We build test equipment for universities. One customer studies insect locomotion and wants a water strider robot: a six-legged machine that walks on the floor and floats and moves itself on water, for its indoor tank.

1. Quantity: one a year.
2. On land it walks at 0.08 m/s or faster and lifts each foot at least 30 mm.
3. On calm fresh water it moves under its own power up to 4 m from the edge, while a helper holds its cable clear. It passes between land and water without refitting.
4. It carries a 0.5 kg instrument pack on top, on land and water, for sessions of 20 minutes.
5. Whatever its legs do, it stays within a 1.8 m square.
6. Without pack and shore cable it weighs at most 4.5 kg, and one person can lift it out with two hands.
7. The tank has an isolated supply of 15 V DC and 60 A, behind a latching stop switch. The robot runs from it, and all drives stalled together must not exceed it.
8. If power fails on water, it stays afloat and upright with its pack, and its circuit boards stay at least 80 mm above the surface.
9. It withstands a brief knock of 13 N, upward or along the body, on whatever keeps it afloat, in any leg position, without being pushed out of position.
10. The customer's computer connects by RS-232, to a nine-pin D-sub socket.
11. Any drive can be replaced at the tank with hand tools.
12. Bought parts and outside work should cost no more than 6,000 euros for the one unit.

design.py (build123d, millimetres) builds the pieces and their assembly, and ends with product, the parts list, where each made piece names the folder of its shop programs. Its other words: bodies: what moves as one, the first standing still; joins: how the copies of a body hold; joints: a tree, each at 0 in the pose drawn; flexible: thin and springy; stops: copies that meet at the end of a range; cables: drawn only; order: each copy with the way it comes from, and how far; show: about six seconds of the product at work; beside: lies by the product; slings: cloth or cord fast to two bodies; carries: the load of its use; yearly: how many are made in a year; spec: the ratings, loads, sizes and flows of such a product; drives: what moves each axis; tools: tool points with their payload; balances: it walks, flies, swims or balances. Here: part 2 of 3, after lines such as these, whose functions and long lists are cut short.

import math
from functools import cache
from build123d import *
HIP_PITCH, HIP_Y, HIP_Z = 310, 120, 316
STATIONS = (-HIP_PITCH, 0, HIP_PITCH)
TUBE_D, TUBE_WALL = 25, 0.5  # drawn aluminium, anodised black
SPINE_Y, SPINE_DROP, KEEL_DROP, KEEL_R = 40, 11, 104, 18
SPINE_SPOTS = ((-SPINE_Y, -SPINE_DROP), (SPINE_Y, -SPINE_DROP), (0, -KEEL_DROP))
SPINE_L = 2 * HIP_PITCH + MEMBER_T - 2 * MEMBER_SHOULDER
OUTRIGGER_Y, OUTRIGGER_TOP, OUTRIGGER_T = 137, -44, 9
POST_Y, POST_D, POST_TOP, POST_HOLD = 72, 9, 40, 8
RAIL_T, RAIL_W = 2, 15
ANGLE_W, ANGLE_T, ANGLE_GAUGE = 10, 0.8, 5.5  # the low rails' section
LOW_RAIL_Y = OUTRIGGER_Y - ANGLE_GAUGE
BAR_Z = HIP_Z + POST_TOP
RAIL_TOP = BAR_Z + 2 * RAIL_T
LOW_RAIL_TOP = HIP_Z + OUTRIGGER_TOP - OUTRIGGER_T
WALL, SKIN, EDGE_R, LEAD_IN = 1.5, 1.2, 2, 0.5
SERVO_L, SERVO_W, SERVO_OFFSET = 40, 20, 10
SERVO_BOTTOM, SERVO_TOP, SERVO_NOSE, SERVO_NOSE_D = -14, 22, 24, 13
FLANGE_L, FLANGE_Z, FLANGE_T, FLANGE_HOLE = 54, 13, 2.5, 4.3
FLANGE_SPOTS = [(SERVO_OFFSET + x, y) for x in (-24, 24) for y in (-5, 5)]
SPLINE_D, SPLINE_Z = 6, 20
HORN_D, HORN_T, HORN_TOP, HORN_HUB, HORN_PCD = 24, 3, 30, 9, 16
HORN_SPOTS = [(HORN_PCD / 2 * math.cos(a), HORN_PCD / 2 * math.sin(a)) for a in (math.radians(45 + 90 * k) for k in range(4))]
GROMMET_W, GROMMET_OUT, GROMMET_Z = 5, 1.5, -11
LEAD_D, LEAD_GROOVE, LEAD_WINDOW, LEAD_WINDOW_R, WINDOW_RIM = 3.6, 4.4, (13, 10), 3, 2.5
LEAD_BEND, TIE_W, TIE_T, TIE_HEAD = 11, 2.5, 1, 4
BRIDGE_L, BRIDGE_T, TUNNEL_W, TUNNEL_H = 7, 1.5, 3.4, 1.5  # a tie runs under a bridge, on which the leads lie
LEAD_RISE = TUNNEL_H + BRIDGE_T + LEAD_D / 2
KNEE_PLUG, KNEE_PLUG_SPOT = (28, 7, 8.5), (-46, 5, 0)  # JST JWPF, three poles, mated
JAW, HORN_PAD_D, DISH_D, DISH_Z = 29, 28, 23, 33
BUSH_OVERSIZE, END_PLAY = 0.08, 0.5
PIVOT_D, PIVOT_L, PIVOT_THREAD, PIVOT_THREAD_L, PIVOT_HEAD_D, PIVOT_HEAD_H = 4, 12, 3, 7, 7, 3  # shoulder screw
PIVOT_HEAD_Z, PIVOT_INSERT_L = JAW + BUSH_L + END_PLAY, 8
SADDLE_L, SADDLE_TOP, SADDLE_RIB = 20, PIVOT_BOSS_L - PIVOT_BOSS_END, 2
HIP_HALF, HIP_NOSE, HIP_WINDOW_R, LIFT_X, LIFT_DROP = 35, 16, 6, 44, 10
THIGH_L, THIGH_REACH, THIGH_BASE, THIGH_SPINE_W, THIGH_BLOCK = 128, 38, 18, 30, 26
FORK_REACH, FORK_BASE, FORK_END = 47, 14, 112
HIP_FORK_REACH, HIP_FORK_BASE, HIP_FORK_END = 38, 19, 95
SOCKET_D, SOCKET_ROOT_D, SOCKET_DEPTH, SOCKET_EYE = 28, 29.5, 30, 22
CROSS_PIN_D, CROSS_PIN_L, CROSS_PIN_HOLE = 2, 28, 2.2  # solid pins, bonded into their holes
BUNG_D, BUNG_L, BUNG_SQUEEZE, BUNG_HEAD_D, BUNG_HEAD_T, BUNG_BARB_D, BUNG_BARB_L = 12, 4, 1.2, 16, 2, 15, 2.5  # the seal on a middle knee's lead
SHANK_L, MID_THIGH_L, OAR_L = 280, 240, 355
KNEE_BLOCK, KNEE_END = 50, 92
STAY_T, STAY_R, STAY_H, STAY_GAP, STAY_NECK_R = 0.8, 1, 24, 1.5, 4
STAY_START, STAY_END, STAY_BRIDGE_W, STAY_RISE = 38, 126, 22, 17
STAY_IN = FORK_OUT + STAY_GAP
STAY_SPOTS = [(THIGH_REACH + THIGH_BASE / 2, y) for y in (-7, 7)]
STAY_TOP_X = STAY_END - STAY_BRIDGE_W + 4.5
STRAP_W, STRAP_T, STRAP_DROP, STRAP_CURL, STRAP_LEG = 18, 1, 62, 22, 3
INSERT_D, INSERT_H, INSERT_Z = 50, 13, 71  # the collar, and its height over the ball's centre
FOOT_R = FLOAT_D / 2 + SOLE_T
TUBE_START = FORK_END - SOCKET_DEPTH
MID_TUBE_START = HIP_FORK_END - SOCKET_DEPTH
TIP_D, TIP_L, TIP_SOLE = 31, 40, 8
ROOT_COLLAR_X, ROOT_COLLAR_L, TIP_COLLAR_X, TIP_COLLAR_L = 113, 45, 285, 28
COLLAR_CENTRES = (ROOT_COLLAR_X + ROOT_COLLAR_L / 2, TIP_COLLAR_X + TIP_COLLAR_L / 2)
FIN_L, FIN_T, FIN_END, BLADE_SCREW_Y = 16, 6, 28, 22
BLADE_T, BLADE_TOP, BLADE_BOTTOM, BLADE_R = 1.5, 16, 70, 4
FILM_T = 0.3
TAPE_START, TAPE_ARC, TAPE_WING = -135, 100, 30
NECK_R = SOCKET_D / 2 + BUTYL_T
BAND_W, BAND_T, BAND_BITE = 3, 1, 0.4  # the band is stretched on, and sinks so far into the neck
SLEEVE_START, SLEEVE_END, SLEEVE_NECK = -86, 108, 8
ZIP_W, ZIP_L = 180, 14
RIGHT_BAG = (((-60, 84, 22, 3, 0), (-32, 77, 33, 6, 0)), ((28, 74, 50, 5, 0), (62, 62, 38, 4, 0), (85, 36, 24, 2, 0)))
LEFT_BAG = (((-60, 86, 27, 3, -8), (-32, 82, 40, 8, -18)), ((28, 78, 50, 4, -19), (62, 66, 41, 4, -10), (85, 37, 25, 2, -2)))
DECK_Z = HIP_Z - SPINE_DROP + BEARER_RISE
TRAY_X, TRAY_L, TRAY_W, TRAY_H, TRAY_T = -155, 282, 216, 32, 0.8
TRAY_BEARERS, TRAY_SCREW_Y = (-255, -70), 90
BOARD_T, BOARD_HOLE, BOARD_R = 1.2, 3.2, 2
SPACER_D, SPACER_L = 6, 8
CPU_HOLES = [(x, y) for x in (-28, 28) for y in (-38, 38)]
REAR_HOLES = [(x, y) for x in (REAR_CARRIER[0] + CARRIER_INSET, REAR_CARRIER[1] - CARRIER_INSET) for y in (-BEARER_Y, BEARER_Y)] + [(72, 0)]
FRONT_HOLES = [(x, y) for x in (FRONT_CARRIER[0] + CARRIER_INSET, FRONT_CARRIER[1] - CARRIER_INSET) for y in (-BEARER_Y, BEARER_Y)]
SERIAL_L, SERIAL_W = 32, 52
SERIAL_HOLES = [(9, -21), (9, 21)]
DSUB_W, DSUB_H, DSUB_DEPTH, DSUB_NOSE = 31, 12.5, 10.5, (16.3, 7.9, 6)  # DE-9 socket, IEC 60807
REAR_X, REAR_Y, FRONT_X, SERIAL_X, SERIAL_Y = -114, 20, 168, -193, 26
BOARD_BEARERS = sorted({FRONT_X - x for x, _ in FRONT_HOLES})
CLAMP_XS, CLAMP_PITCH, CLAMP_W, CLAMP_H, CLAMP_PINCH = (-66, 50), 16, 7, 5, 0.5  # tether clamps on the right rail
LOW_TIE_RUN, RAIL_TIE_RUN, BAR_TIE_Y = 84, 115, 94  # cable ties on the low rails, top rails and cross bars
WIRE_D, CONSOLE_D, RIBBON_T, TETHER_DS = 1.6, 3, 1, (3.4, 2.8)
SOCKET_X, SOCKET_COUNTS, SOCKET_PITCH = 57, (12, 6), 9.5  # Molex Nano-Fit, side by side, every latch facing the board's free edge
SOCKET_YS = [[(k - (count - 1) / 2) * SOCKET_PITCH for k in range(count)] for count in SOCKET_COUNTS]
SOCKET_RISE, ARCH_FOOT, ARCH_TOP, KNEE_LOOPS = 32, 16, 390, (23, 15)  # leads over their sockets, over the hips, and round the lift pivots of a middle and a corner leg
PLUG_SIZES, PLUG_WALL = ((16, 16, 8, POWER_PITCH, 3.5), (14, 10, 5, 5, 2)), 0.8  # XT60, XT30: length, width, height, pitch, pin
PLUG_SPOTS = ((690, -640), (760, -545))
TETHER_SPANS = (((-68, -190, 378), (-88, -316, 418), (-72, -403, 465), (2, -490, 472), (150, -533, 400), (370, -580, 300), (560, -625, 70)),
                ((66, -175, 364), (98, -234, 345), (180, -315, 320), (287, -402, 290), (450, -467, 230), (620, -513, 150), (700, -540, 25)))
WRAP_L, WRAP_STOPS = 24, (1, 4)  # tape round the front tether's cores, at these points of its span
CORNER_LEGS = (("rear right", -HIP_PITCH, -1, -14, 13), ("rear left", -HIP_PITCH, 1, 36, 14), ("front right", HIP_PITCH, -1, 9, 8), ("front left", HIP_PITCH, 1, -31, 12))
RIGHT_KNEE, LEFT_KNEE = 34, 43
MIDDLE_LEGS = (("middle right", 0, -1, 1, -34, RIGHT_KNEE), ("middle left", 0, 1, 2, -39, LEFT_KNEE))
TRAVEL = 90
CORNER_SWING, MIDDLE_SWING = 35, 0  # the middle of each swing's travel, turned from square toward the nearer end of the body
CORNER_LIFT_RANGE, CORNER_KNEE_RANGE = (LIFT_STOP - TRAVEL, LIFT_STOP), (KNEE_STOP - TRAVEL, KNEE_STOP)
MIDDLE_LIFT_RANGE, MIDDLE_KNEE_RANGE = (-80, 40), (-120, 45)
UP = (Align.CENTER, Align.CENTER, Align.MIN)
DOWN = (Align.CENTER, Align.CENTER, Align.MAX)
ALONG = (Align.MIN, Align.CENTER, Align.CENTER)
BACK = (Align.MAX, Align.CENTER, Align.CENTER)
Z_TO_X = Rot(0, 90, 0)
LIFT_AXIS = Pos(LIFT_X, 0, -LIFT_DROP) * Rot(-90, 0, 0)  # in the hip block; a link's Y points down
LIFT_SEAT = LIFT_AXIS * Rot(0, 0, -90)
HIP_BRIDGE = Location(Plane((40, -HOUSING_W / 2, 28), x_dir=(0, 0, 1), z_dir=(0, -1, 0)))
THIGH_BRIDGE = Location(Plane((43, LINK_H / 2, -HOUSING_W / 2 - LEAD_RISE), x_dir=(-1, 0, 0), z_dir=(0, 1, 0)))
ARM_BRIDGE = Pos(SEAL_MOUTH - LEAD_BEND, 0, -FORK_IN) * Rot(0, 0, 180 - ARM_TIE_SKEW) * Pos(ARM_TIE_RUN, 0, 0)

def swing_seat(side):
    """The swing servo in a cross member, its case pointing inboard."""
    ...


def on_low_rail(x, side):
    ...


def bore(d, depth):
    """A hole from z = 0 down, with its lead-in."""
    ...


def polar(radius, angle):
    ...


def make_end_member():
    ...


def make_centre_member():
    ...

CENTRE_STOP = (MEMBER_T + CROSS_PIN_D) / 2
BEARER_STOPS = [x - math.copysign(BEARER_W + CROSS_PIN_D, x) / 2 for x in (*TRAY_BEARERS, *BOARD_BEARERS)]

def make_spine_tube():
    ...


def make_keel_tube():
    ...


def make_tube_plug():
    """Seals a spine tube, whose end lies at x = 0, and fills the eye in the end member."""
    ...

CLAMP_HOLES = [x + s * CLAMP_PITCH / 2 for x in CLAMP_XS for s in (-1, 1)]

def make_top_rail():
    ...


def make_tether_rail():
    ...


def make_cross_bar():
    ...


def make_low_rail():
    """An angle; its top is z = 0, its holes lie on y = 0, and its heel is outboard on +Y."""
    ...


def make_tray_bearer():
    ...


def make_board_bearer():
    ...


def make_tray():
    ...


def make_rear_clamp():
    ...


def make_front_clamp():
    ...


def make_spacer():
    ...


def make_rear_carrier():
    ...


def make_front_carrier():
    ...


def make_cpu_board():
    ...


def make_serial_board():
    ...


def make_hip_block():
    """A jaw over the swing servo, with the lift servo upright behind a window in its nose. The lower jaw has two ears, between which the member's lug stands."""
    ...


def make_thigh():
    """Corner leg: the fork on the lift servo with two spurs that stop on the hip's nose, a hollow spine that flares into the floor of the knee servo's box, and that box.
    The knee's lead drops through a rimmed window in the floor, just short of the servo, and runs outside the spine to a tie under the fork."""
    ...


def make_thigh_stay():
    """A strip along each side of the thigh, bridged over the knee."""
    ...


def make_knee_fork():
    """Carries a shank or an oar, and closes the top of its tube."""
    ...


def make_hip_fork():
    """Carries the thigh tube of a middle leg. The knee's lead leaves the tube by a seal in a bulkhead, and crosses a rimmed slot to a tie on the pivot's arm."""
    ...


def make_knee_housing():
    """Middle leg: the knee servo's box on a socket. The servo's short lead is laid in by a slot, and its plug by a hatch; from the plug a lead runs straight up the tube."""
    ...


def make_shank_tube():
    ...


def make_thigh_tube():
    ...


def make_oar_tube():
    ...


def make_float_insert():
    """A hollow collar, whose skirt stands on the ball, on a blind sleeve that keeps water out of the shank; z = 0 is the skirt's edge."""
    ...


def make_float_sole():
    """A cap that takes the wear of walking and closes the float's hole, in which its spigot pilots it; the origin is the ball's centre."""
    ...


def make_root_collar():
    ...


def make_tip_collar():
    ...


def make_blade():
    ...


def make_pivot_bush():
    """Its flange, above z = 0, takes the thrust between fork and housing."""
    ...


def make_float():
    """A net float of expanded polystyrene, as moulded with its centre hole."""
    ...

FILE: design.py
def make_servo_case():
    with BuildPart() as part:
        with BuildSketch(Plane.XY.offset(SERVO_BOTTOM)):
            with Locations((SERVO_OFFSET, 0)):
                RectangleRounded(SERVO_L, SERVO_W, 1)
        extrude(amount=SERVO_TOP - SERVO_BOTTOM)
        chamfer(part.faces().sort_by(Axis.Z)[-1].edges(), 0.8)
        with BuildSketch(Plane.XY.offset(FLANGE_Z)):
            with Locations((SERVO_OFFSET, 0)):
                RectangleRounded(FLANGE_L, SERVO_W - 1, 2)
            with Locations(*FLANGE_SPOTS):
                Circle(FLANGE_HOLE / 2, mode=Mode.SUBTRACT)
        extrude(amount=FLANGE_T)
        with Locations((0, 0, SERVO_TOP)):
            Cylinder(SERVO_NOSE_D / 2, SERVO_NOSE - SERVO_TOP, align=UP)
        with Locations((0, 0, SPLINE_Z)):
            Cylinder(SPLINE_D / 2 + 0.05, SERVO_NOSE - SPLINE_Z, align=UP, mode=Mode.SUBTRACT)
        with Locations((SERVO_OFFSET - SERVO_L / 2, 0, GROMMET_Z)):
            Box(GROMMET_OUT, GROMMET_W, GROMMET_W, align=BACK)
    return part.part


def make_servo_horn():
    """The servo's output: 25-tooth spline and metal disc, its centre screw sunk flush."""
    with BuildPart() as part:
        with BuildSketch(Plane.XY.offset(HORN_TOP)):
            Circle(HORN_D / 2)
            with Locations(*HORN_SPOTS):
                Circle(3 / 2, mode=Mode.SUBTRACT)
        extrude(amount=-HORN_T)
        with Locations((0, 0, HORN_TOP)):
            Cylinder(HORN_HUB / 2, HORN_TOP - SERVO_NOSE - END_PLAY, align=DOWN)
            Cylinder(SPLINE_D / 2, HORN_TOP - SPLINE_Z, align=DOWN)
        with BuildSketch(Plane.XY.offset(HORN_TOP)):
            RegularPolygon(1, 6, major_radius=False)
        extrude(amount=-1.5, mode=Mode.SUBTRACT)
    return part.part


def screw(d, length, head_d, head_h, tapping=False, hexagon=False):
    tip_d, tip_l = (0.2 * d, 0.8 * d) if tapping else (0.76 * d, 0.12 * d)
    with BuildPart() as part:
        with BuildSketch(Plane.XZ):
            Polygon((0, -length), (tip_d / 2, -length), (d / 2, tip_l - length), (d / 2, 0), (head_d / 2, 0), (head_d / 2, head_h * (0.2 if hexagon else 0.5)),
                    (head_d * 0.3, head_h), (0, head_h), align=None)
        revolve(axis=Axis.Z)
        with BuildSketch(Plane.XY.offset(head_h)):
            if hexagon:
                RegularPolygon(d / 3, 6, major_radius=False)
            else:
                Rectangle(head_d / 2, d / 5)
                Rectangle(d / 5, head_d / 2)
        extrude(amount=-head_h / 2, mode=Mode.SUBTRACT)
    return part.part


def make_tapping_screw(length):
    return screw(2.9, length, 5.5, 2.4, tapping=True)


def make_stay_screw():
    return screw(2.2, 6.5, 4.2, 1.8, tapping=True)


def make_button_screw(length):
    return screw(3, length, 5.7, 1.65, hexagon=True)


def make_nut():
    """An M3 nut with a nylon insert."""
    with BuildPart() as part:
        with BuildSketch():
            RegularPolygon(5.5 / 2, 6, major_radius=False)
        extrude(amount=2.4)
        with Locations((0, 0, 2.4)):
            Cone(5.2 / 2, 4.4 / 2, 1.6, align=UP)
        Cylinder(3 / 2, 4, align=UP, mode=Mode.SUBTRACT)
    return part.part


def make_post_nut():
    """A plain M3 nut of nylon, which can't short a board."""
    with BuildPart() as part:
        with BuildSketch():
            RegularPolygon(5.5 / 2, 6, major_radius=False)
            Circle(3 / 2, mode=Mode.SUBTRACT)
        extrude(amount=2.4)
    return part.part


def make_pivot_screw():
    """A shoulder screw; the shoulder is ground 0.03 under size."""
    head, shoulder, thread, tip = PIVOT_HEAD_D / 2, (PIVOT_D - 0.03) / 2, PIVOT_THREAD / 2, -PIVOT_L - PIVOT_THREAD_L
    with BuildPart() as part:
        with BuildSketch(Plane.XZ):
            Polygon((0, tip), (thread - 0.4, tip), (thread, tip + 0.4), (thread, -PIVOT_L), (shoulder, -PIVOT_L), (shoulder, 0), (head, 0),
                    (head, PIVOT_HEAD_H - LEAD_IN), (head - LEAD_IN, PIVOT_HEAD_H), (0, PIVOT_HEAD_H), align=None)
        revolve(axis=Axis.Z)
        with BuildSketch(Plane.XY.offset(PIVOT_HEAD_H)):
            RegularPolygon(1, 6, major_radius=False)
        extrude(amount=-2, mode=Mode.SUBTRACT)
    return part.part


def make_pivot_insert():
    """A brass heat-set insert, flush with the saddle."""
    with BuildPart() as part:
        Cylinder(PIVOT_D / 2, PIVOT_INSERT_L, align=DOWN)
        Cylinder(PIVOT_THREAD / 2, PIVOT_INSERT_L, align=DOWN, mode=Mode.SUBTRACT)
    return part.part


def make_cross_pin():
    """Solid, and bonded in, so that no water gets into the tube."""
    with BuildPart() as part:
        Cylinder(CROSS_PIN_D / 2, CROSS_PIN_L, align=UP)
        chamfer(part.edges().filter_by(GeomType.CIRCLE), CROSS_PIN_D / 10)
    return part.part


def make_lead_seal():
    """A split silicone bung that closes on the lead as it is pushed into its seat; its head bears on z = 0, and its barb opens behind the bulkhead."""
    lead, body, head = LEAD_D / 2, (BUNG_D + BUNG_SQUEEZE) / 2, BUNG_HEAD_D / 2
    with BuildPart() as part:
        with BuildSketch(Plane.XZ):
            Polygon((lead, -BUNG_L - BUNG_BARB_L), (BUNG_D / 2 - LEAD_IN, -BUNG_L - BUNG_BARB_L), (BUNG_BARB_D / 2, -BUNG_L - LEAD_IN), (BUNG_BARB_D / 2, -BUNG_L), (body, -BUNG_L),
                    (body, 0), (head, 0), (head, BUNG_HEAD_T), (lead, BUNG_HEAD_T), align=None)
        revolve(axis=Axis.Z)
    return part.part


def make_knee_plug():
    """A sealed, keyed plug and socket, mated, with a latch at each side; the lead runs along X."""
    length, width, height = KNEE_PLUG
    with BuildPart() as part:
        with BuildSketch(Plane.YZ):
            RectangleRounded(width - 2, height - 1, 1)
        extrude(amount=length / 2, both=True)
        with BuildSketch(Plane.YZ):
            RectangleRounded(width, height, 2)
        extrude(amount=length / 2 - 3)
        Box(length / 3, width, height / 3, align=BACK)
    return part.part


def make_foot_tip():
    """A rubber ferrule for 25 mm tube."""
    with BuildPart() as part:
        Cylinder(TIP_D / 2, TIP_L, align=UP)
        fillet(part.edges().filter_by(GeomType.CIRCLE).sort_by(Axis.Z)[-1], TIP_SOLE - 1)
        add(Rot(180, 0, 0) * bore(TUBE_D, TIP_L - TIP_SOLE), mode=Mode.SUBTRACT)
    return part.part


def sleeve(bend, thigh_rows, oar_rows):
    """A zip bag over a middle knee, in the thigh's frame at the knee: zipped up to one socket and gathered onto the other."""
    oar = Rot(0, 0, -bend)
    neck = NECK_R + FILM_T
    rows = ([(Pos(SLEEVE_START + SLEEVE_NECK, 0, 0), ZIP_W / 2, neck + 0.5)] + [(Pos(x, -rise, drift), w, h) for x, w, h, rise, drift in thigh_rows]
            + [(oar * Pos(x, -rise, drift), w, h) for x, w, h, rise, drift in oar_rows] + [(oar * Pos(SLEEVE_END - SLEEVE_NECK, 0, 0), neck + 2, neck + 1)])
    with BuildPart() as part:
        for inset, mode in ((0, Mode.ADD), (FILM_T, Mode.SUBTRACT)):
            for k, (place, half_w, half_h) in enumerate(rows):
                shift = inset * ((k == 0) - (k == len(rows) - 1))
                with BuildSketch(Plane(place * Pos(shift, 0, 0) * Z_TO_X)):
                    Ellipse(half_w - inset, half_h - inset)
            loft(mode=mode)
        with Locations((SLEEVE_START + SLEEVE_NECK + FILM_T, 0, 0)):
            Box(ZIP_L, 2 * FILM_T, ZIP_W - 2, align=BACK)
        for place in (Pos(SLEEVE_START, 0, 0), oar * Pos(SLEEVE_END - SLEEVE_NECK - FILM_T, 0, 0)):
            with Locations(place * Z_TO_X):
                Cylinder(neck, SLEEVE_NECK + FILM_T, align=UP)
            with Locations(place * Pos(SLEEVE_NECK / 2, 0, 0) * Z_TO_X):
                Cylinder(NECK_R, 3 * SLEEVE_NECK, mode=Mode.SUBTRACT)
    return part.part


def make_right_sleeve():
    return sleeve(RIGHT_KNEE, *RIGHT_BAG)


def make_left_sleeve():
    return sleeve(LEFT_KNEE, *LEFT_BAG)


def make_neck_seal():
    """Butyl tape, wound once round a socket."""
    with BuildPart() as part:
        Cylinder(NECK_R, SLEEVE_NECK, align=UP)
        Cylinder(SOCKET_D / 2, SLEEVE_NECK, align=UP, mode=Mode.SUBTRACT)
    return part.part


def make_tape():
    """Runs along the thigh tube and over half of the bag's neck, with a wing on the zip at each side; in the thigh's frame at the knee."""
    tube_r, neck, end = TUBE_D / 2, NECK_R + FILM_T, SLEEVE_START + SLEEVE_NECK - 1
    with BuildPart() as part:
        with BuildSketch(Plane.YZ.offset(-KNEE_END)):
            Circle(neck + FILM_T)
            Rectangle(4 * FILM_T, 2 * TAPE_WING)
            Circle(neck, mode=Mode.SUBTRACT)
            with Locations((-FILM_T, 0)):
                Rectangle(SOCKET_D, 2 * TAPE_WING, align=(Align.MIN, Align.CENTER), mode=Mode.SUBTRACT)
        extrude(amount=end + KNEE_END)
        with BuildSketch(Plane.XY.rotated((180 - TAPE_ARC / 2, 0, 0))):
            Polygon((TAPE_START, tube_r), (-KNEE_END, tube_r), (-KNEE_END, neck + FILM_T), (-KNEE_END - FILM_T, neck + FILM_T),
                    (-KNEE_END - FILM_T, tube_r + FILM_T), (TAPE_START, tube_r + FILM_T), align=None)
        revolve(axis=Axis.X, revolution_arc=TAPE_ARC)
    return part.part


def tie(loop, head):
    """A cable tie drawn tight round an outline in the YZ plane, with its head at a point of that plane."""
    with BuildPart() as part:
        with BuildSketch(Plane.YZ):
            Polygon(*loop, align=None)
            offset(amount=TIE_T)
        extrude(amount=TIE_W / 2, both=True)
        with Locations((0, *head)):
            Box(TIE_HEAD, TIE_HEAD, TIE_HEAD)
        with BuildSketch(Plane.YZ):
            Polygon(*loop, align=None)
        extrude(amount=TIE_HEAD, both=True, mode=Mode.SUBTRACT)
    return part.part


def over_leads(leads, y, z):
    """The corners of a tie over so many leads, which lie side by side about y on the height z."""
    return [(y + way * (leads - 0.4) * LEAD_D / 2, z + LEAD_D) for way in (1, -1)]


def make_cable_tie():
    """Round a low rail and the swing servo's lead on it, in the rail's frame."""
    heel, toe = ANGLE_GAUGE, ANGLE_GAUGE - ANGLE_W
    return tie([(heel, 0), *over_leads(1, (heel + toe) / 2, 0), (toe, 0), (toe, -ANGLE_T), (heel - ANGLE_T, -ANGLE_W), (heel, -ANGLE_W)], (heel - ANGLE_T / 2, -ANGLE_W - TIE_HEAD / 2))


def make_rail_tie():
    """Round a flat bar, whose face is z = 0, and the two leads on that face."""
    half = RAIL_W / 2
    return tie([(half, 0), *over_leads(2, 0, 0), (-half, 0), (-half, -RAIL_T), (half, -RAIL_T)], (half + TIE_HEAD / 2, -RAIL_T / 2))


def bridge_tie(leads):
    """Through a bridge's tunnel and round the leads on it, in the bridge's frame."""
    half, shoulder = leads * LEAD_D / 2, LEAD_RISE + LEAD_D / 5
    return tie([(half, shoulder), *over_leads(leads, 0, TUNNEL_H + BRIDGE_T), (-half, shoulder), (-half, TUNNEL_H), (half, TUNNEL_H)], (half + TIE_HEAD / 2, TUNNEL_H + TIE_HEAD / 2))


def make_hip_tie():
    return bridge_tie(2)


def make_thigh_tie():
    return bridge_tie(1)


def make_tether_wrap():
    """Tape wound round the two cores, which run along X."""
    core = TETHER_DS[1]
    with BuildPart() as part:
        with BuildSketch(Plane.YZ):
            SlotCenterToCenter(core, core + 4 * FILM_T)
            SlotCenterToCenter(core, core, mode=Mode.SUBTRACT)
        extrude(amount=WRAP_L / 2, both=True)
    return part.part


def make_band():
    with BuildPart() as part:
        Cylinder(NECK_R + FILM_T - BAND_BITE + BAND_T, BAND_W)
        Cylinder(NECK_R + FILM_T - BAND_BITE, BAND_W, mode=Mode.SUBTRACT)
    return part.part


def make_console_socket():
    """A right-angle DE-9 socket; it stands on z = 0 and faces -X from x = 0."""
    with BuildPart() as part:
        with Locations((0, 0, DSUB_H / 2)):
            Box(DSUB_DEPTH, DSUB_W, DSUB_H, align=ALONG)
        with BuildSketch(Plane.YZ) as nose:
            with Locations((0, DSUB_H / 2)):
                Trapezoid(*DSUB_NOSE[:2], 80, rotation=180)
            fillet(nose.vertices(), 2)
            with Locations((-12.5, DSUB_H / 2), (12.5, DSUB_H / 2)):
                RegularPolygon(2.7, 6)
        extrude(amount=-DSUB_NOSE[2])
        with BuildSketch(Plane.YZ.offset(-DSUB_NOSE[2])):
            for count, z in ((5, 1.42), (4, -1.42)):
                with Locations((0, DSUB_H / 2 + z)), GridLocations(2.77, 0, count, 1):
                    Circle(0.6)
        extrude(amount=DSUB_NOSE[2] - 1, mode=Mode.SUBTRACT)
    return part.part


def tether_plug(length, width, height, pitch, pin_d):
    """An XT plug with its two pins in their shroud; the cores enter at x = 0. Minus lies on the chamfered side, -Y."""
    with BuildPart() as part:
        with BuildSketch(Plane.YZ) as section:
            Rectangle(width, height)
            chamfer(section.vertices().group_by(Axis.X)[0], height / 3)
        extrude(amount=length)
        with BuildSketch(Plane.YZ.offset(length)):
            add(section.sketch_local)
            offset(amount=-PLUG_WALL, kind=Kind.INTERSECTION)
        extrude(amount=-length / 2, mode=Mode.SUBTRACT)
        with Locations(*[Pos(length / 2, way * pitch / 2, 0) * Z_TO_X for way in (-1, 1)]):
            Cylinder(pin_d / 2, length / 2 - 1, align=UP)
    return part.part


def make_tether_plug():
    return tether_plug(*PLUG_SIZES[0])


def make_front_tether_plug():
    """The thinner tether has the smaller plug, so it fits only the outlet with the smaller fuse."""
    return tether_plug(*PLUG_SIZES[1])


def make_strap():
    """A hook-and-loop tie, stuck to the side of a stay; it hangs along +Y and curls out along -Z."""
    with BuildPart() as part:
        with BuildSketch(Plane.YZ):
            with BuildLine():
                straight = Line((0, -STRAP_T / 2), (STRAP_DROP, -STRAP_T / 2))
                JernArc(straight @ 1, straight % 1, STRAP_CURL, -75)
            trace(line_width=STRAP_T)
        extrude(amount=STRAP_W / 2, both=True)
    return part.part


# Where everything sits

class Leg:
    """The frames of one leg in the drawn pose. A corner leg's knee is bent so that its float stands on the floor."""

    def __init__(self, name, x, side, swing, lift, knee=None):
        self.name, self.x, self.side, self.corner = name, x, side, x != 0
        self.along = 1 if x < 0 else -1  # the way that its leads run along the body
        length = THIGH_L if self.corner else MID_THIGH_L
        if self.corner:
            drop = HIP_Z - LIFT_DROP + length * math.sin(math.radians(lift)) - FOOT_R
            knee = -math.degrees(math.asin(drop / SHANK_L)) - lift
        self.angles = {"swing": swing, "lift": lift, "knee": knee}
        self.hip = Pos(x, side * HIP_Y, HIP_Z) * Rot(0, 0, 90 * side + swing)
        self.thigh = self.hip * LIFT_AXIS * Rot(0, 0, -lift)
        self.knee = self.thigh * Pos(length, 0, 0)
        self.lower = self.knee * Rot(0, 0, -knee)
        self.cases = (Pos(x, 0, HIP_Z) * swing_seat(side), self.hip * LIFT_SEAT, self.knee)
        self.horns = (self.hip, self.thigh, self.lower)
        # The ties of its lift and knee leads, from the thigh inward; in each, the leads run along X toward the boards
        self.thigh_tie, self.hip_tie = self.thigh * (THIGH_BRIDGE if self.corner else ARM_BRIDGE), self.hip * HIP_BRIDGE
        self.bar_tie = Pos(x, side * BAR_TIE_Y, BAR_Z + RAIL_T) * Rot(0, 0, -90 * side)
        self.rail_tie = Location(Plane((x + self.along * RAIL_TIE_RUN, side * HIP_Y, BAR_Z + RAIL_T), x_dir=(self.along, 0, 0), z_dir=(0, 0, -1)))


def along_span(span, k):
    """A level frame at the k-th point of a tether's span, with X along the tether."""
    points = [Vector(spot) for spot in span]
    heading = (points[min(k + 1, len(points) - 1)] - points[max(k - 1, 0)]).normalized()
    return Location(Plane(points[k], x_dir=heading, z_dir=heading.cross(Vector(0, 0, 1).cross(heading))))


LEGS = [Leg(*leg) for leg in CORNER_LEGS + MIDDLE_LEGS]
CORNERS, MIDDLES = LEGS[:4], LEGS[4:]
CASES = [place for leg in LEGS for place in leg.cases]
HORNS = [place for leg in LEGS for place in leg.horns]
FLIP = Rot(180, 0, 0)
REAR_BOARD = Pos(REAR_X, REAR_Y, DECK_Z + TRAY_T + SPACER_L)
FRONT_BOARD = Pos(FRONT_X, 0, DECK_Z + SPACER_L) * Rot(0, 0, 180)
SERIAL_BOARD = Pos(SERIAL_X, SERIAL_Y, DECK_Z + TRAY_T + SPACER_L)
CPU_BOARDS = [carrier * Pos(0, 0, BOARD_T + SPACER_L) for carrier in (REAR_BOARD, FRONT_BOARD)]
# Posts that are bolted through: a board's underside at the hole, and the thickness of what the spacer stands on
BOLTED_POSTS = ([(cpu * Pos(x, y, 0), BOARD_T) for cpu in CPU_BOARDS for x, y in CPU_HOLES] + [(REAR_BOARD * Pos(x, y, 0), TRAY_T) for x, y in REAR_HOLES]
                + [(SERIAL_BOARD * Pos(x, y, 0), TRAY_T) for x, y in SERIAL_HOLES])
FRONT_POSTS = [FRONT_BOARD * Pos(x, y, 0) for x, y in FRONT_HOLES]
CROSS_PINS = ([leg.lower * Pos(FORK_END - SOCKET_DEPTH / 2, 0, 0) for leg in LEGS] + [leg.thigh * Pos(HIP_FORK_END - SOCKET_DEPTH / 2, 0, 0) for leg in MIDDLES]
              + [leg.knee * Pos(SOCKET_DEPTH / 2 - KNEE_END, 0, 0) for leg in MIDDLES])
STAY_SCREWS = [*[Pos(x, y, STAY_IN + STAY_T) for x, y in STAY_SPOTS], *[Pos(x, y, -STAY_IN - STAY_T) * FLIP for x, y in STAY_SPOTS], Pos(STAY_TOP_X, -STAY_RISE - STAY_T, 0) * Rot(90, 0, 0)]
FLOAT_UP = Pos(SHANK_L, 0, 0) * Rot(0, -90, 0)
STOP_PINS = [(CENTRE_STOP, y, z) for y, z in SPINE_SPOTS] + [(x, y, z) for x in BEARER_STOPS for y, z in SPINE_SPOTS[:2]]
NECKS = [place * Z_TO_X for leg in MIDDLES for place in (leg.knee * Pos(SLEEVE_START, 0, 0), leg.lower * Pos(SLEEVE_END - SLEEVE_NECK, 0, 0))]
PLUGS = [Pos(x, y, size[2] / 2) * FLIP for (x, y), size in zip(PLUG_SPOTS, PLUG_SIZES)]
WRAPS = [along_span(TETHER_SPANS[1], k) for k in WRAP_STOPS]

if __name__ == "__main__":
    end_member, spine_tube, cross_bar, low_rail = make_end_member(), make_spine_tube(), make_cross_bar(), make_low_rail()
    tray_bearer, board_bearer, tube_plug = make_tray_bearer(), make_board_bearer(), make_tube_plug()
    hip_block, thigh, stay, knee_fork, hip_fork, knee_housing = make_hip_block(), make_thigh(), make_thigh_stay(), make_knee_fork(), make_hip_fork(), make_knee_housing()
    shank_tube, thigh_tube, oar_tube, ball, insert = make_shank_tube(), make_thigh_tube(), make_oar_tube(), make_float(), make_float_insert()
    root_collar, tip_collar, blade, foot_tip, band = make_root_collar(), make_tip_collar(), make_blade(), make_foot_tip(), make_band()
    servo_case, servo_horn, bush, pivot_screw = make_servo_case(), make_servo_horn(), make_pivot_bush(), make_pivot_screw()
    cross_pin, pivot_insert, tape, cable_tie = make_cross_pin(), make_pivot_insert(), make_tape(), make_cable_tie()
    sole, lead_seal, neck_seal, post_nut = make_float_sole(), make_lead_seal(), make_neck_seal(), make_post_nut()
    rail_tie, hip_tie, thigh_tie, knee_plug, wrap = make_rail_tie(), make_hip_tie(), make_thigh_tie(), make_knee_plug(), make_tether_wrap()
    cpu_board, spacer, nut, stay_screw = make_cpu_board(), make_spacer(), make_nut(), make_stay_screw()
    tapping = {length: make_tapping_screw(length) for length in (9.5, 16)}
    button = {length: make_button_screw(length) for length in (6, 10, 12, 16)}
    assembly = Compound(children=[
        Pos(0, 0, HIP_Z) * make_centre_member(),  # Centre member-1
        Pos(-HIP_PITCH, 0, HIP_Z) * end_member,  # End member-1
        Pos(HIP_PITCH, 0, HIP_Z) * Rot(0, 0, 180) * end_member,  # End member-2
        *[Pos(-SPINE_L / 2, y, HIP_Z + z) * Rot(90, 0, 0) * spine_tube for y, z in SPINE_SPOTS[:2]],  # Spine tube
        Pos(-SPINE_L / 2, 0, HIP_Z - KEEL_DROP) * Rot(90, 0, 0) * make_keel_tube(),  # Keel tube-1
        *[Pos(x, y + CROSS_PIN_L / 2, HIP_Z + z) * Rot(90, 0, 0) * cross_pin for x, y, z in STOP_PINS],  # Stop pin
        *[Pos(end * SPINE_L / 2, y, HIP_Z + z) * Rot(0, 0, 90 + 90 * end) * tube_plug for end in (-1, 1) for y, z in SPINE_SPOTS],  # Tube plug
        *[Pos(x, 0, DECK_Z) * tray_bearer for x in TRAY_BEARERS],  # Tray bearer
        *[Pos(x, 0, DECK_Z) * board_bearer for x in BOARD_BEARERS],  # Board bearer
        *[Pos(x, 0, BAR_Z) * Rot(0, 0, 90) * cross_bar for x in STATIONS],  # Cross bar
        Pos(0, HIP_Y, BAR_Z + RAIL_T) * make_top_rail(),  # Top rail-1
        Pos(0, -HIP_Y, BAR_Z + RAIL_T) * make_tether_rail(),  # Tether rail-1
        *[on_low_rail(0, side) * low_rail for side in (-1, 1)],  # Low rail
        *[on_low_rail(leg.x + leg.along * LOW_TIE_RUN, leg.side) * cable_tie for leg in LEGS],  # Cable tie
        *[place * rail_tie for place in [leg.bar_tie for leg in LEGS] + [leg.rail_tie for leg in CORNERS]],  # Rail tie
        *[leg.hip_tie * hip_tie for leg in LEGS],  # Hip tie
        *[leg.thigh_tie * thigh_tie for leg in LEGS],  # Thigh tie
        *[Pos(x, side * POST_Y, BAR_Z + RAIL_T) * tapping[9.5] for x in STATIONS for side in (-1, 1)],  # Frame screw
        *[Pos(x, side * LOW_RAIL_Y, LOW_RAIL_TOP - ANGLE_T) * FLIP * tapping[9.5] for x in STATIONS for side in (-1, 1)],  # Frame screw
        *[Pos(x, side * HIP_Y, RAIL_TOP) * button[10] for x in STATIONS for side in (-1, 1)],  # Rail screw
        *[Pos(x, side * HIP_Y, BAR_Z) * FLIP * nut for x in STATIONS for side in (-1, 1)],  # Rail nut
        Pos(CLAMP_XS[0], -HIP_Y, RAIL_TOP) * make_rear_clamp(),  # Rear clamp-1
        Pos(CLAMP_XS[1], -HIP_Y, RAIL_TOP) * make_front_clamp(),  # Front clamp-1
        *[Pos(x, -HIP_Y, RAIL_TOP + CLAMP_H) * button[12] for x in CLAMP_HOLES],  # Clamp screw
        *[Pos(x, -HIP_Y, RAIL_TOP - RAIL_T) * FLIP * nut for x in CLAMP_HOLES],  # Rail nut
        Pos(TRAY_X, 0, DECK_Z) * make_tray(),  # Tray-1
        *[Pos(x, side * TRAY_SCREW_Y, DECK_Z + TRAY_T) * tapping[9.5] for x in TRAY_BEARERS for side in (-1, 1)],  # Tray screw
        REAR_BOARD * make_rear_carrier(),  # Rear carrier-1
        FRONT_BOARD * make_front_carrier(),  # Front carrier-1
        SERIAL_BOARD * make_serial_board(),  # Serial board-1
        SERIAL_BOARD * Pos(-SERIAL_L / 2, 0, BOARD_T) * make_console_socket(),  # Console socket-1
        *[place * cpu_board for place in CPU_BOARDS],  # CPU board
        *[place * Pos(0, 0, -SPACER_L) * spacer for place in [post for post, _ in BOLTED_POSTS] + FRONT_POSTS],  # Spacer
        *[post * Pos(0, 0, -SPACER_L - under) * FLIP * button[16] for post, under in BOLTED_POSTS],  # Post screw
        *[post * Pos(0, 0, BOARD_T) * post_nut for post, _ in BOLTED_POSTS],  # Post nut
        *[post * Pos(0, 0, BOARD_T) * tapping[16] for post in FRONT_POSTS],  # Carrier screw
        *[place * servo_case for leg in LEGS for place in leg.cases[2 * leg.corner::2]],  # Servo case
        *[place * servo_horn for leg in LEGS for place in leg.horns[2 * leg.corner::2]],  # Servo horn

        *[place * servo_case for leg in LEGS for place in leg.cases[not leg.corner:2]],  # Lift servo case
        *[place * servo_horn for leg in LEGS for place in leg.horns[not leg.corner:2]],  # Lift servo horn
        *[place * Pos(x, y, FLANGE_Z + FLANGE_T) * tapping[9.5] for place in CASES for x, y in FLANGE_SPOTS],  # Flange screw
        *[place * Pos(x, y, DISH_Z) * button[6] for place in HORNS for x, y in HORN_SPOTS],  # Horn screw
        *[place * Pos(0, 0, -JAW) * bush for place in HORNS],  # Pivot bush
        *[place * Pos(0, 0, -PIVOT_HEAD_Z) * FLIP * pivot_screw for place in CASES],  # Pivot screw
        *[place * Pos(0, 0, SADDLE_TOP) * pivot_insert for place in CASES],  # Pivot insert
        *[leg.hip * hip_block for leg in LEGS],  # Hip block
        *[leg.thigh * thigh for leg in CORNERS],  # Thigh
        *[leg.thigh * stay for leg in CORNERS],  # Thigh stay
        *[leg.thigh * spot * stay_screw for leg in CORNERS for spot in STAY_SCREWS],  # Stay screw
        LEGS[STRAP_LEG - 1].thigh * Pos(STAY_END - STAY_BRIDGE_W / 2, STAY_R - STAY_RISE, -STAY_IN - STAY_T) * make_strap(),  # Strap-1
        *[leg.lower * knee_fork for leg in LEGS],  # Knee fork
        *[leg.lower * Pos(TUBE_START, 0, 0) * shank_tube for leg in CORNERS],  # Shank tube
        *[leg.lower * FLOAT_UP * Pos(0, 0, INSERT_Z) * insert for leg in CORNERS],  # Float insert
        *[leg.lower * FLOAT_UP * ball for leg in CORNERS],  # Float
        *[leg.lower * FLOAT_UP * sole for leg in CORNERS],  # Float sole
        *[leg.thigh * hip_fork for leg in MIDDLES],  # Hip fork
        *[leg.thigh * Pos(MID_TUBE_START - BUNG_L, 0, 0) * Rot(0, -90, 0) * lead_seal for leg in MIDDLES],  # Lead seal
        *[leg.thigh * Pos(MID_TUBE_START, 0, 0) * thigh_tube for leg in MIDDLES],  # Thigh tube
        *[leg.knee * knee_housing for leg in MIDDLES],  # Knee housing
        *[leg.knee * Pos(KNEE_PLUG_SPOT) * knee_plug for leg in MIDDLES],  # Knee plug
        *[leg.lower * Pos(TUBE_START, 0, 0) * oar_tube for leg in MIDDLES],  # Oar tube
        *[leg.lower * Pos(COLLAR_CENTRES[0], 0, 0) * root_collar for leg in MIDDLES],  # Root collar
        *[leg.lower * Pos(COLLAR_CENTRES[1], 0, 0) * tip_collar for leg in MIDDLES],  # Tip collar
        *[leg.lower * Pos(ROOT_COLLAR_X, BLADE_TOP, -BLADE_T / 2) * blade for leg in MIDDLES],  # Blade
        *[leg.lower * Pos(x, BLADE_SCREW_Y, FIN_T / 2) * button[12] for leg in MIDDLES for x in COLLAR_CENTRES],  # Blade screw
        *[leg.lower * Pos(x, BLADE_SCREW_Y, -FIN_T / 2) * FLIP * nut for leg in MIDDLES for x in COLLAR_CENTRES],  # Blade nut
        *[leg.lower * Pos(OAR_L - TIP_L, 0, 0) * Z_TO_X * foot_tip for leg in MIDDLES],  # Foot tip
        *[place * Pos(0, 0, -CROSS_PIN_L / 2) * cross_pin for place in CROSS_PINS],  # Cross pin
        *[leg.lower * Pos(x, 0, -CROSS_PIN_L / 2) * cross_pin for leg in MIDDLES for x in COLLAR_CENTRES],  # Collar pin
        MIDDLES[0].knee * make_right_sleeve(),  # Right sleeve-1
        MIDDLES[1].knee * make_left_sleeve(),  # Left sleeve-1
        *[place * neck_seal for place in NECKS],  # Neck seal
        *[leg.knee * half * tape for leg in MIDDLES for half in (Location(), FLIP)],  # Tape
        *[leg.lower * Pos(SLEEVE_END - SLEEVE_NECK / 2, 0, 0) * Z_TO_X * band for leg in MIDDLES],  # Band
        PLUGS[0] * make_tether_plug(),  # Tether plug-1
        PLUGS[1] * make_front_tether_plug(),  # Front tether plug-1
        *[place * wrap for place in WRAPS],  # Tether wrap
    ])

IVORY, BLACK, BRIGHT, FOAM_WHITE = "#f2efe2 plastic", "#18181a plastic", "aluminium", "#f6f6f4 plastic"
TUBE_FINISH = "black anodised"
# Two servos of the one standard size: continuous torque, torque at the current limit and at a free stall in N m, that limit in A, the case's grams and its material.
# Each is rated at a quarter of its free stall, and holds from 12 V up
SUPPLY_VOLTS = 15
SERVOS = {"Servo": (1.1, 4.5, 4.5, 2.8, 57, "PA6-GF30"), "Lift servo": (2.0, 6.0, 8.0, 3.6, 75, "aluminium 6061-T6")}
AXIS_SERVOS = [name for leg in LEGS for name in ("Lift servo" if leg.corner else "Servo", "Lift servo", "Servo")]  # a corner swing takes the stronger one too, to withstand knocks
SWING_COLOURS = ("black", "white", "black", "yellow", "black", "red")
HARDWARE = {"Flange screw": "TAPPING 2.9x9.5", "Frame screw": "TAPPING 2.9x9.5", "Tray screw": "TAPPING 2.9x9.5", "Carrier screw": "TAPPING 2.9x16", "Stay screw": "TAPPING 2.2x6.5",
            "Horn screw": "ISO7380 M3x6", "Rail screw": "ISO7380 M3x10", "Clamp screw": "ISO7380 M3x12", "Blade screw": "ISO7380 M3x12",
            "Rail nut": "ISO10511 M3", "Blade nut": "ISO10511 M3", "Cross pin": "ISO2338 2x28", "Collar pin": "ISO2338 2x28", "Stop pin": "ISO2338 2x28"}  # horn screws take threadlocker
SLEEVES, SHORE_PLUGS = ("Right sleeve", "Left sleeve"), ["Tether plug-1", "Front tether plug-1"]
AXES = ("swing", "lift", "knee")
X, Y, Z = (1, 0, 0), (0, 1, 0), (0, 0, 1)


def made(folder, material, finish, **more):
    return {"folder": folder, "material": material, "finish": finish, **more}


def copies(name, first, last):
    return [f"{name}-{k}" for k in range(first, last + 1)]


def batch(name, k, size):
    """The k-th set of so many copies."""
    return copies(name, size * (k - 1) + 1, size * k)


def point(place, x=0, y=0, z=0):
    return (place * Pos(x, y, z)).position


def way(place, direction, length=1):
    return list((point(place, *direction) - place.position) * length)


def links(leg):
    return ["frame", f"{leg.name} hip", f"{leg.name} thigh", f"{leg.name} {'shank' if leg.corner else 'oar'}"]


def servo(k):
    """Case and horn of the k-th axis."""
    name = AXIS_SERVOS[k - 1]
    number = AXIS_SERVOS[:k].count(name)
    return [f"{name} case-{number}", f"{name} horn-{number}"]


def servo_pieces(name):
    rated, peak, stall, amps, grams, material = SERVOS[name]
    metal = material.startswith("aluminium")
    unit = (f"waterproof IP67 brushless standard servo 40 x 20 x 38, {'aluminium' if metal else 'nylon'} case, steel gears, 12 to 16.8 V, {stall} N m stall, current limit {amps} A for {peak} N m, "
            f"{rated} N m continuous, with thermal cut-out at 80 C and stall cut-out after 3 s, 42 rpm, 180 degrees of travel, with disc horn")
    threads = [{"male": False, "d": 3, "pitch": 0.5, "from": [x, y, HORN_TOP], "to": [x, y, HORN_TOP - HORN_T]} for x, y in HORN_SPOTS]
    return {f"{name} case": {"bought": unit, "finish": TUBE_FINISH if metal else BLACK, "material": material, "grams": grams},
            f"{name} horn": {"bought": unit, "finish": BRIGHT, "material": "aluminium 6061-T6", "grams": 5, "threads": threads}}


def joint(leg, k):
    """Swing turns about the upright; lift and knee count upward."""
    middle = leg.along * leg.side * (CORNER_SWING if leg.corner else MIDDLE_SWING)
    swing = (middle - TRAVEL / 2, middle + TRAVEL / 2)
    limits = (swing, CORNER_LIFT_RANGE, CORNER_KNEE_RANGE) if leg.corner else (swing, MIDDLE_LIFT_RANGE, MIDDLE_KNEE_RANGE)
    return {"name": f"{leg.name} {AXES[k]}", "type": "hinge", "on": links(leg)[k], "moves": links(leg)[k + 1], "at": list(leg.horns[k].position),
            "axis": way(leg.horns[k], Z, -1 if k else 1), "range": [round(end - leg.angles[AXES[k]], 1) for end in limits[k]]}


def leg_stops(n):
    """A hip's two ears on the member's lug; and on a corner leg the spurs on the hip, and the fork on the thigh's chin."""
    leg, hip, thigh = LEGS[n], f"Hip block-{n + 1}", f"Thigh-{n + 1}"
    ends = [(0, end, [hip, MEMBERS[leg.x]]) for end in (0, 1)] + [(1, 1, [thigh, hip]), (2, 1, [f"Knee fork-{n + 1}", thigh])] * leg.corner
    return [{"joint": joint(leg, k)["name"], "at": joint(leg, k)["range"][end], "between": pair} for k, end, pair in ends]


def oar_pins(m):
    """The pins of middle leg m: hip fork, knee housing, root collar, tip collar."""
    return [f"Cross pin-{6 + m}", f"Cross pin-{8 + m}", *batch("Collar pin", m, 2)]


def leg_bodies(n):
    def driven(k):
        return [servo(k)[1], f"Pivot bush-{k}", *batch("Horn screw", k, 4)]

    def driving(k):
        return [servo(k)[0], f"Pivot screw-{k}", f"Pivot insert-{k}", *batch("Flange screw", k, 4)]

    k, c, m = 3 * n + 1, n + 1, n - 3
    hip = [f"Hip block-{c}", f"Hip tie-{c}", *driven(k), *driving(k + 1)]
    thigh, lower = [f"Thigh tie-{c}", *driven(k + 1), *driving(k + 2)], [f"Knee fork-{c}", f"Cross pin-{c}", *driven(k + 2)]
    if LEGS[n].corner:
        return (hip, [f"Thigh-{c}", f"Thigh stay-{c}", *batch("Stay screw", c, 5), *thigh, *["Strap-1"] * (c == STRAP_LEG)],
                [*lower, f"Shank tube-{c}", f"Float insert-{c}", f"Float-{c}", f"Float sole-{c}"])
    return (hip, [f"Hip fork-{m}", f"Thigh tube-{m}", f"Knee housing-{m}", f"Knee plug-{m}", f"Lead seal-{m}", f"{SLEEVES[m - 1]}-1", f"Neck seal-{2 * m - 1}", *batch("Tape", m, 2), *oar_pins(m)[:2], *thigh],
            [*lower, *[f"{name}-{m}" for name in ("Oar tube", "Root collar", "Tip collar", "Blade", "Foot tip", "Band")], f"Neck seal-{2 * m}",
             *oar_pins(m)[2:], *batch("Blade screw", m, 2), *batch("Blade nut", m, 2)])


MEMBERS = dict(zip(STATIONS, ("End member-1", "Centre member-1", "End member-2")))
BACKBONE = [*copies("Spine tube", 1, 2), "Keel tube-1"]
BEARERS = copies("Tray bearer", 1, 2) + copies("Board bearer", 1, 2)
FRAME_JOINS = [[name, other, "glue"] for name in BACKBONE for other in MEMBERS.values()]
FRAME_JOINS += [[name, other, "glue"] for name in BACKBONE[:2] for other in BEARERS]
FRAME_JOINS += [[f"Tube plug-{k + 1}", BACKBONE[k % 3], "glue"] for k in range(6)]
FRAME_JOINS += [[f"Stop pin-{k + 1}", BACKBONE[SPINE_SPOTS.index((y, z))], "glue"] for k, (_, y, z) in enumerate(STOP_PINS)]
FRAME_JOINS += [[f"Cable tie-{n + 1}", f"Low rail-{1 + (leg.side > 0)}", "tie"] for n, leg in enumerate(LEGS)]
FRAME_JOINS += [[f"Rail tie-{n + 1}", f"Cross bar-{STATIONS.index(leg.x) + 1}", "tie"] for n, leg in enumerate(LEGS)]
FRAME_JOINS += [[f"Rail tie-{len(LEGS) + n + 1}", "Top rail-1" if leg.side > 0 else "Tether rail-1", "tie"] for n, leg in enumerate(CORNERS)]
FRAME_JOINS += [["Console socket-1", "Serial board-1", "solder"], ["Strap-1", f"Thigh stay-{STRAP_LEG}", "glue"]]


def leg_joins(n):
    leg, c, m = LEGS[n], n + 1, n - 3
    forks = (f"Hip block-{c}", f"Thigh-{c}" if leg.corner else f"Hip fork-{m}", f"Knee fork-{c}")
    joins = [[f"Pivot bush-{3 * n + k + 1}", name, "press"] for k, name in enumerate(forks)]
    housings = (MEMBERS[leg.x], f"Hip block-{c}", f"Thigh-{c}" if leg.corner else f"Knee housing-{m}")
    joins += [[f"Pivot insert-{3 * n + k + 1}", name, "press"] for k, name in enumerate(housings)]
    joins += [[f"Cross pin-{c}", f"Knee fork-{c}", "glue"], [f"Hip tie-{c}", forks[0], "tie"], [f"Thigh tie-{c}", forks[1], "tie"]]
    if leg.corner:
        chain = [f"{name}-{c}" for name in ("Knee fork", "Shank tube", "Float insert", "Float", "Float sole")]
        return joins + [[first, second, "glue"] for first, second in zip(chain, chain[1:])]
    joins += [[pin, f"{name}-{m}", "glue"] for pin, name in zip(oar_pins(m), ("Hip fork", "Knee housing", "Root collar", "Tip collar"))]
    joins += [[f"{name}-{m}", f"Oar tube-{m}", "glue"] for name in ("Root collar", "Tip collar", "Foot tip")]
    bag = f"{SLEEVES[m - 1]}-1"
    # Butyl tape sticks to nylon and to polyethylene. The bag's zip is stuck to one ring of it and taped; the band squeezes its other neck onto the second
    seals = batch("Neck seal", m, 2)
    joins += [[seals[0], f"Knee housing-{m}", "glue"], [seals[0], bag, "glue"], [seals[1], f"Knee fork-{c}", "glue"]]
    joins += [[strip, other, "glue"] for strip in batch("Tape", m, 2) for other in (f"Thigh tube-{m}", bag)]
    joins += [[f"Band-{m}", other, "press"] for other in (bag, seals[1])] + [[f"Lead seal-{m}", f"Hip fork-{m}", "press"]]
    return joins + [[f"Thigh tube-{m}", f"Hip fork-{m}", "glue"], [f"Thigh tube-{m}", f"Knee housing-{m}", "glue"], [f"Oar tube-{m}", f"Knee fork-{c}", "glue"]]


# Order of assembly

def put(names, place=Location(), direction=Z, travel=30):
    """A negative travel comes from the other side."""
    return {"put": [names] if isinstance(names, str) else names, "from": way(place, direction, math.copysign(1, travel)), "travel": abs(travel)}


def fit_servo(k):
    """The pivot's insert is melted in through the empty room; the lead drops through its window or is laid in its slot, and runs in the ledge's groove as the servo follows."""
    return [put(f"Pivot insert-{k}", CASES[k - 1], Z, 50), put(servo(k), CASES[k - 1], Z, 45), put(batch("Flange screw", k, 4), CASES[k - 1], Z, 25)]


def fit_bush(k):
    return {"put": [f"Pivot bush-{k}"], "path": [way(HORNS[k - 1], Z, 12), way(HORNS[k - 1], Y, 40)]}


def hang(group, k):
    """A fork slides over its servo until the horn stops in its slot; then the pivot screw and the horn screws go in. It comes off the same way, at a corner knee after the stay."""
    place = HORNS[k - 1]
    return [put(f"@{group}", place, X, 70), put(f"Pivot screw-{k}", place, Z, -45), put(batch("Horn screw", k, 4), place, Z, 20)]


def leg_order(n):
    leg, k, c, m = LEGS[n], 3 * n + 1, n + 1, n - 3
    _, hip, thigh, lower = links(leg)
    steps = [{"group": hip, "steps": [{"put": [f"Hip block-{c}"]}, fit_bush(k), *fit_servo(k + 1)]}, *hang(hip, k)]
    fork_steps = [{"put": [f"Knee fork-{c}"]}, fit_bush(k + 2), put(f"Shank tube-{c}" if leg.corner else f"Oar tube-{m}", leg.lower, X, 40), put(f"Cross pin-{c}", leg.lower, Z, 40)]
    if leg.corner:
        screws = batch("Stay screw", c, 5)
        fork_steps += [put(f"Float insert-{c}", leg.lower, X, 45), put(f"Float-{c}", leg.lower, X, 70), put(f"Float sole-{c}", leg.lower, X, 20)]
        return steps + [{"group": thigh, "steps": [{"put": [f"Thigh-{c}"]}, fit_bush(k + 1), *fit_servo(k + 2)]}, *hang(thigh, k + 1),
                        {"group": lower, "steps": fork_steps}, *hang(lower, k + 2), put(f"Thigh stay-{c}", leg.thigh, Y, -45),
                        put(screws[:2], leg.thigh, Z, 15), put(screws[2:4], leg.thigh, Z, -15), put(screws[4], leg.thigh, Y, -15), *[put("Strap-1", leg.thigh, Z, -15)] * (c == STRAP_LEG)]
    pins = oar_pins(m)
    return steps + [{"group": thigh, "steps": [{"put": [f"Knee housing-{m}"]}, *fit_servo(k + 2), put(f"Knee plug-{m}", leg.thigh, X, -70), put(f"Thigh tube-{m}", leg.thigh, X, -40),
                                               put(f"Hip fork-{m}", leg.thigh, X, -40), put(pins[:2], leg.thigh, Z, 40), put(f"Lead seal-{m}", leg.thigh, X, -90), fit_bush(k + 1)]}, *hang(thigh, k + 1),
                    {"group": lower, "steps": fork_steps}, *hang(lower, k + 2),
                    {"put": batch("Neck seal", m, 2), "in_place": "wound"}, {"put": [f"{SLEEVES[m - 1]}-1"], "along": f"Oar tube-{m}"},
                    put(f"Tape-{2 * m - 1}", leg.thigh, Y, -20), put(f"Tape-{2 * m}", leg.thigh, Y, 20), {"put": [f"Band-{m}"], "in_place": "opened"},
                    put(f"Root collar-{m}", leg.lower, X, 245), put(f"Tip collar-{m}", leg.lower, X, 75), put(pins[2:], leg.lower, Z, 40), put(f"Blade-{m}", leg.lower, Y, 20),
                    put(batch("Blade screw", m, 2), leg.lower, Z, 20), put(batch("Blade nut", m, 2), leg.lower, Z, -15), put(f"Foot tip-{m}", leg.lower, X, 40)]


def bolt_down(name, first, last):
    return [put(copies("Spacer", first, last)), put(name), put(copies("Post screw", first, last), travel=-20), put(copies("Post nut", first, last), travel=10)]


def fit_bearer(k, travel):
    return [put(f"Stop pin-{4 + 2 * k}", direction=Y, travel=-40), put(f"Stop pin-{5 + 2 * k}", direction=Y, travel=40), put(BEARERS[k], direction=X, travel=travel)]


# Each tube goes in until its pin meets the centre member, and each bearer until it meets its two; thin epoxy is then run into the seats
FRAME_ORDER = [{"put": ["Centre member-1"]},
               *[step for k, name in enumerate(BACKBONE, 1) for step in ({"group": f"pinned tube {k}", "steps": [{"put": [name]}, put(f"Stop pin-{k}", direction=Y, travel=40)]},
                                                                          put(f"@pinned tube {k}", direction=X, travel=350))],
               *fit_bearer(1, -270), *fit_bearer(0, -90), *fit_bearer(2, 240), *fit_bearer(3, 140),
               put(copies("Tube plug", 1, 3), direction=X, travel=-15), put(copies("Tube plug", 4, 6), direction=X, travel=15),
               put("End member-1", direction=X, travel=-40), put("End member-2", direction=X, travel=40), *[step for n in range(len(LEGS)) for step in fit_servo(3 * n + 1)]]
DECK_ORDER = [put(copies("Low rail", 1, 2), travel=-20), put(copies("Frame screw", 7, 12), travel=-20),
              {"group": "rear boards", "steps": [{"put": ["Rear carrier-1"]}, *bolt_down("CPU board-1", 1, 4)]},
              {"group": "front boards", "steps": [{"put": ["Front carrier-1"]}, *bolt_down("CPU board-2", 5, 8)]},
              {"group": "console", "steps": [{"put": ["Serial board-1"]}, put("Console socket-1")]},
              {"group": "tray", "steps": [{"put": ["Tray-1"]}, *bolt_down("@rear boards", 9, 13), *bolt_down("@console", 14, 15)]},
              put("@tray", travel=60), put(copies("Tray screw", 1, 4), travel=40), put(copies("Spacer", 16, 19)), put("@front boards"), put(copies("Carrier screw", 1, 4)),
              {"group": "top frame", "steps": [{"put": ["Tether rail-1"]}, put(copies("Cross bar", 1, 3), travel=-20), put(["Top rail-1", "Rear clamp-1", "Front clamp-1"]),
                                               put(copies("Rail screw", 1, 6) + copies("Clamp screw", 1, 4)), put(copies("Rail nut", 1, 10), travel=-10)]},
              put("@top frame"), put(copies("Frame screw", 1, 6)),  # with these six screws out and its ties cut, the top frame lifts off and bares the swing horns
              *[{"put": copies(name, 1, count), "in_place": "tied"} for name, count in (("Thigh tie", 6), ("Hip tie", 6), ("Rail tie", 10), ("Cable tie", 6))],
              put(SHORE_PLUGS), {"put": copies("Tether wrap", 1, len(WRAPS)), "in_place": "wound"}]


# Wiring

CARRIERS = (REAR_BOARD, FRONT_BOARD)


def cable(d, cores, colour, stops):
    """Stops are (body, point) or (body, point, direction); where no direction is given, the cable runs smoothly between its neighbours."""
    points, through = [Vector(stop[1]) for stop in stops], []
    for k, stop in enumerate(stops):
        before, after = points[k] - points[max(k - 1, 0)], points[min(k + 1, len(points) - 1)] - points[k]
        heading = Vector(stop[2]) if len(stop) > 2 else sum((step.normalized() for step in (before, after) if step.length), Vector())
        through.append([stop[0], list(points[k]), list(heading.normalized())])
    return {"d": d, "cores": cores, "finish": f"{colour} rubber", "through": through}


def onto(board_place, x, y, rise):
    """The last stretch of a wire, straight down into its socket."""
    return [("frame", point(board_place, x, y, BOARD_T + z), (0, 0, -1)) for z in (rise, 0)]


def out_of(board_place, x, y, rise):
    return [("frame", point(board_place, x, y, BOARD_T + z), (0, 0, 1)) for z in (0, rise)]


def on(body, place, spot, *heading):
    return (body, point(place, *spot), *[way(place, direction) for direction in heading])


def bend(body, place, spot, heading, toward, angle):
    """Stops along the tightest bend that a lead takes, from a spot and heading toward one side."""
    ahead, aside, steps = Vector(heading).normalized(), Vector(toward).normalized(), math.ceil(angle / 30)
    turns = [polar(1, angle * k / steps) for k in range(steps + 1)]
    return [on(body, place, Vector(spot) + (ahead * sin + aside * (1 - cos)) * LEAD_BEND, ahead * cos + aside * sin) for cos, sin in turns]


GROMMET = (SERVO_OFFSET - SERVO_L / 2 - GROMMET_OUT, 0, GROMMET_Z)
BACKWARD, DOWNWARD = (-1, 0, 0), (0, 0, -1)


def beside(leg, run, y, z, *heading):
    """A stop on the frame, so far along the body from a leg and so far out on its side."""
    return ("frame", (leg.x + leg.along * run, leg.side * y, z), *[(leg.along * a, leg.side * b, c) for a, b, c in heading])


def to_socket(leg, k, start):
    """From a point over the deck, down into the socket of a leg's k-th servo. The corner legs have the outer sockets."""
    front, slot = leg.x > 0, k + 3 * (not leg.corner)
    y = SOCKET_YS[front][slot if leg.side * (1 - 2 * front) < 0 else -1 - slot]
    top = point(CARRIERS[front], SOCKET_X, y, BOARD_T + SOCKET_RISE + LEAD_BEND * (k + 1) / 3)
    toward = Vector(Vector(start).X - top.X, Vector(start).Y - top.Y)
    arch = [(body, spot, -Vector(heading)) for body, spot, heading in reversed(bend("frame", Location(), top, Z, toward, 90))]
    return arch + [("frame", point(CARRIERS[front], SOCKET_X, y, BOARD_T), DOWNWARD)]


def swing_lead(n):
    """It crosses no joint: it turns inside the hip's jaw, passes a tie on the low rail, and rises to its socket."""
    leg = LEGS[n]
    level = HIP_Z + GROMMET_Z
    stops = bend("frame", leg.cases[0], GROMMET, BACKWARD, (0, leg.along * leg.side, 0), 180)
    stops += [beside(leg, 2 * LEAD_BEND, 116, level - 2, (0, -1, -0.2)), beside(leg, 38, 96, 286), beside(leg, 58, 112, 270)]
    stops += [beside(leg, LOW_TIE_RUN, OUTRIGGER_Y - ANGLE_W / 2, LOW_RAIL_TOP + LEAD_D / 2, X)]
    if leg.x > 0:
        stops += [beside(leg, 122, 118, 292), beside(leg, 152, 100, 336)]
    else:
        run = 205 if leg.corner else 98
        stops += [beside(leg, 140, 130, 284), beside(leg, run - 20, 128, 324)] if leg.corner else [beside(leg, run + 18, 132, 290), beside(leg, run + 10, 130, 326)]
        stops += [beside(leg, run, TRAY_W / 2 + 1, DECK_Z + TRAY_H + 3.5, (0.5 if leg.corner else -0.3, -1, 0.6))]
    return cable(LEAD_D, 3, SWING_COLOURS[n], stops + to_socket(leg, 0, stops[-1][1]))


def over_hip(leg, k):
    """The lift's or knee's lead, from the hip's tie on. It arches over the swing joint, which gives it slack, to a tie on the cross bar; at a corner it goes on under the top rail."""
    _, hip, _, _ = links(leg)
    lane = (1.5 - k) * LEAD_D
    start, end = point(leg.hip_tie, 0, lane, LEAD_RISE), point(leg.bar_tie, 0, lane, LEAD_D / 2)
    inward = Vector(way(leg.bar_tie, X))
    foot = end - inward * ARCH_FOOT + Vector(0, 0, ARCH_FOOT / 2)
    crown = Vector((start.X + foot.X) / 2, (start.Y + foot.Y) / 2, ARCH_TOP + lane)
    stops = [(hip, start, Z), (hip, start + Vector(0, 0, ARCH_FOOT), Z), ("frame", crown, Vector(foot.X - start.X, foot.Y - start.Y)), ("frame", foot, inward - Vector(0, 0, 1.2)), ("frame", end, inward)]
    if leg.corner:
        under = BAR_Z + RAIL_T - LEAD_D / 2
        wide = -lane * leg.along * leg.side
        stops += [beside(leg, 18, 76 - wide, 361, X), beside(leg, 56, 98 - wide, under), beside(leg, RAIL_TIE_RUN - 12, HIP_Y - wide, under, X), beside(leg, RAIL_TIE_RUN + 4, HIP_Y - wide, under, X)]
        stops += [beside(leg, RAIL_TIE_RUN + (36 if leg.x > 0 else 66), 96 - wide, under - 1 + 3 * (k - 1))]
    else:
        stops += [("frame", end + inward * 16 + Vector(-5, 0, 3 * k))]
    return stops + to_socket(leg, k, stops[-1][1])


def lift_lead(leg):
    """Out of the hip's floor, and up its side behind the lift's pivot."""
    hip = links(leg)[1]
    stops = [on(hip, leg.cases[1], GROMMET, BACKWARD), *bend(hip, leg.hip, (LIFT_X, GROMMET_Z, -30), DOWNWARD, (-1, -1, 0), 180), on(hip, leg.hip, (28, -23.5, -6), Z)]
    return cable(LEAD_D, 3, "black", stops + over_hip(leg, 1))
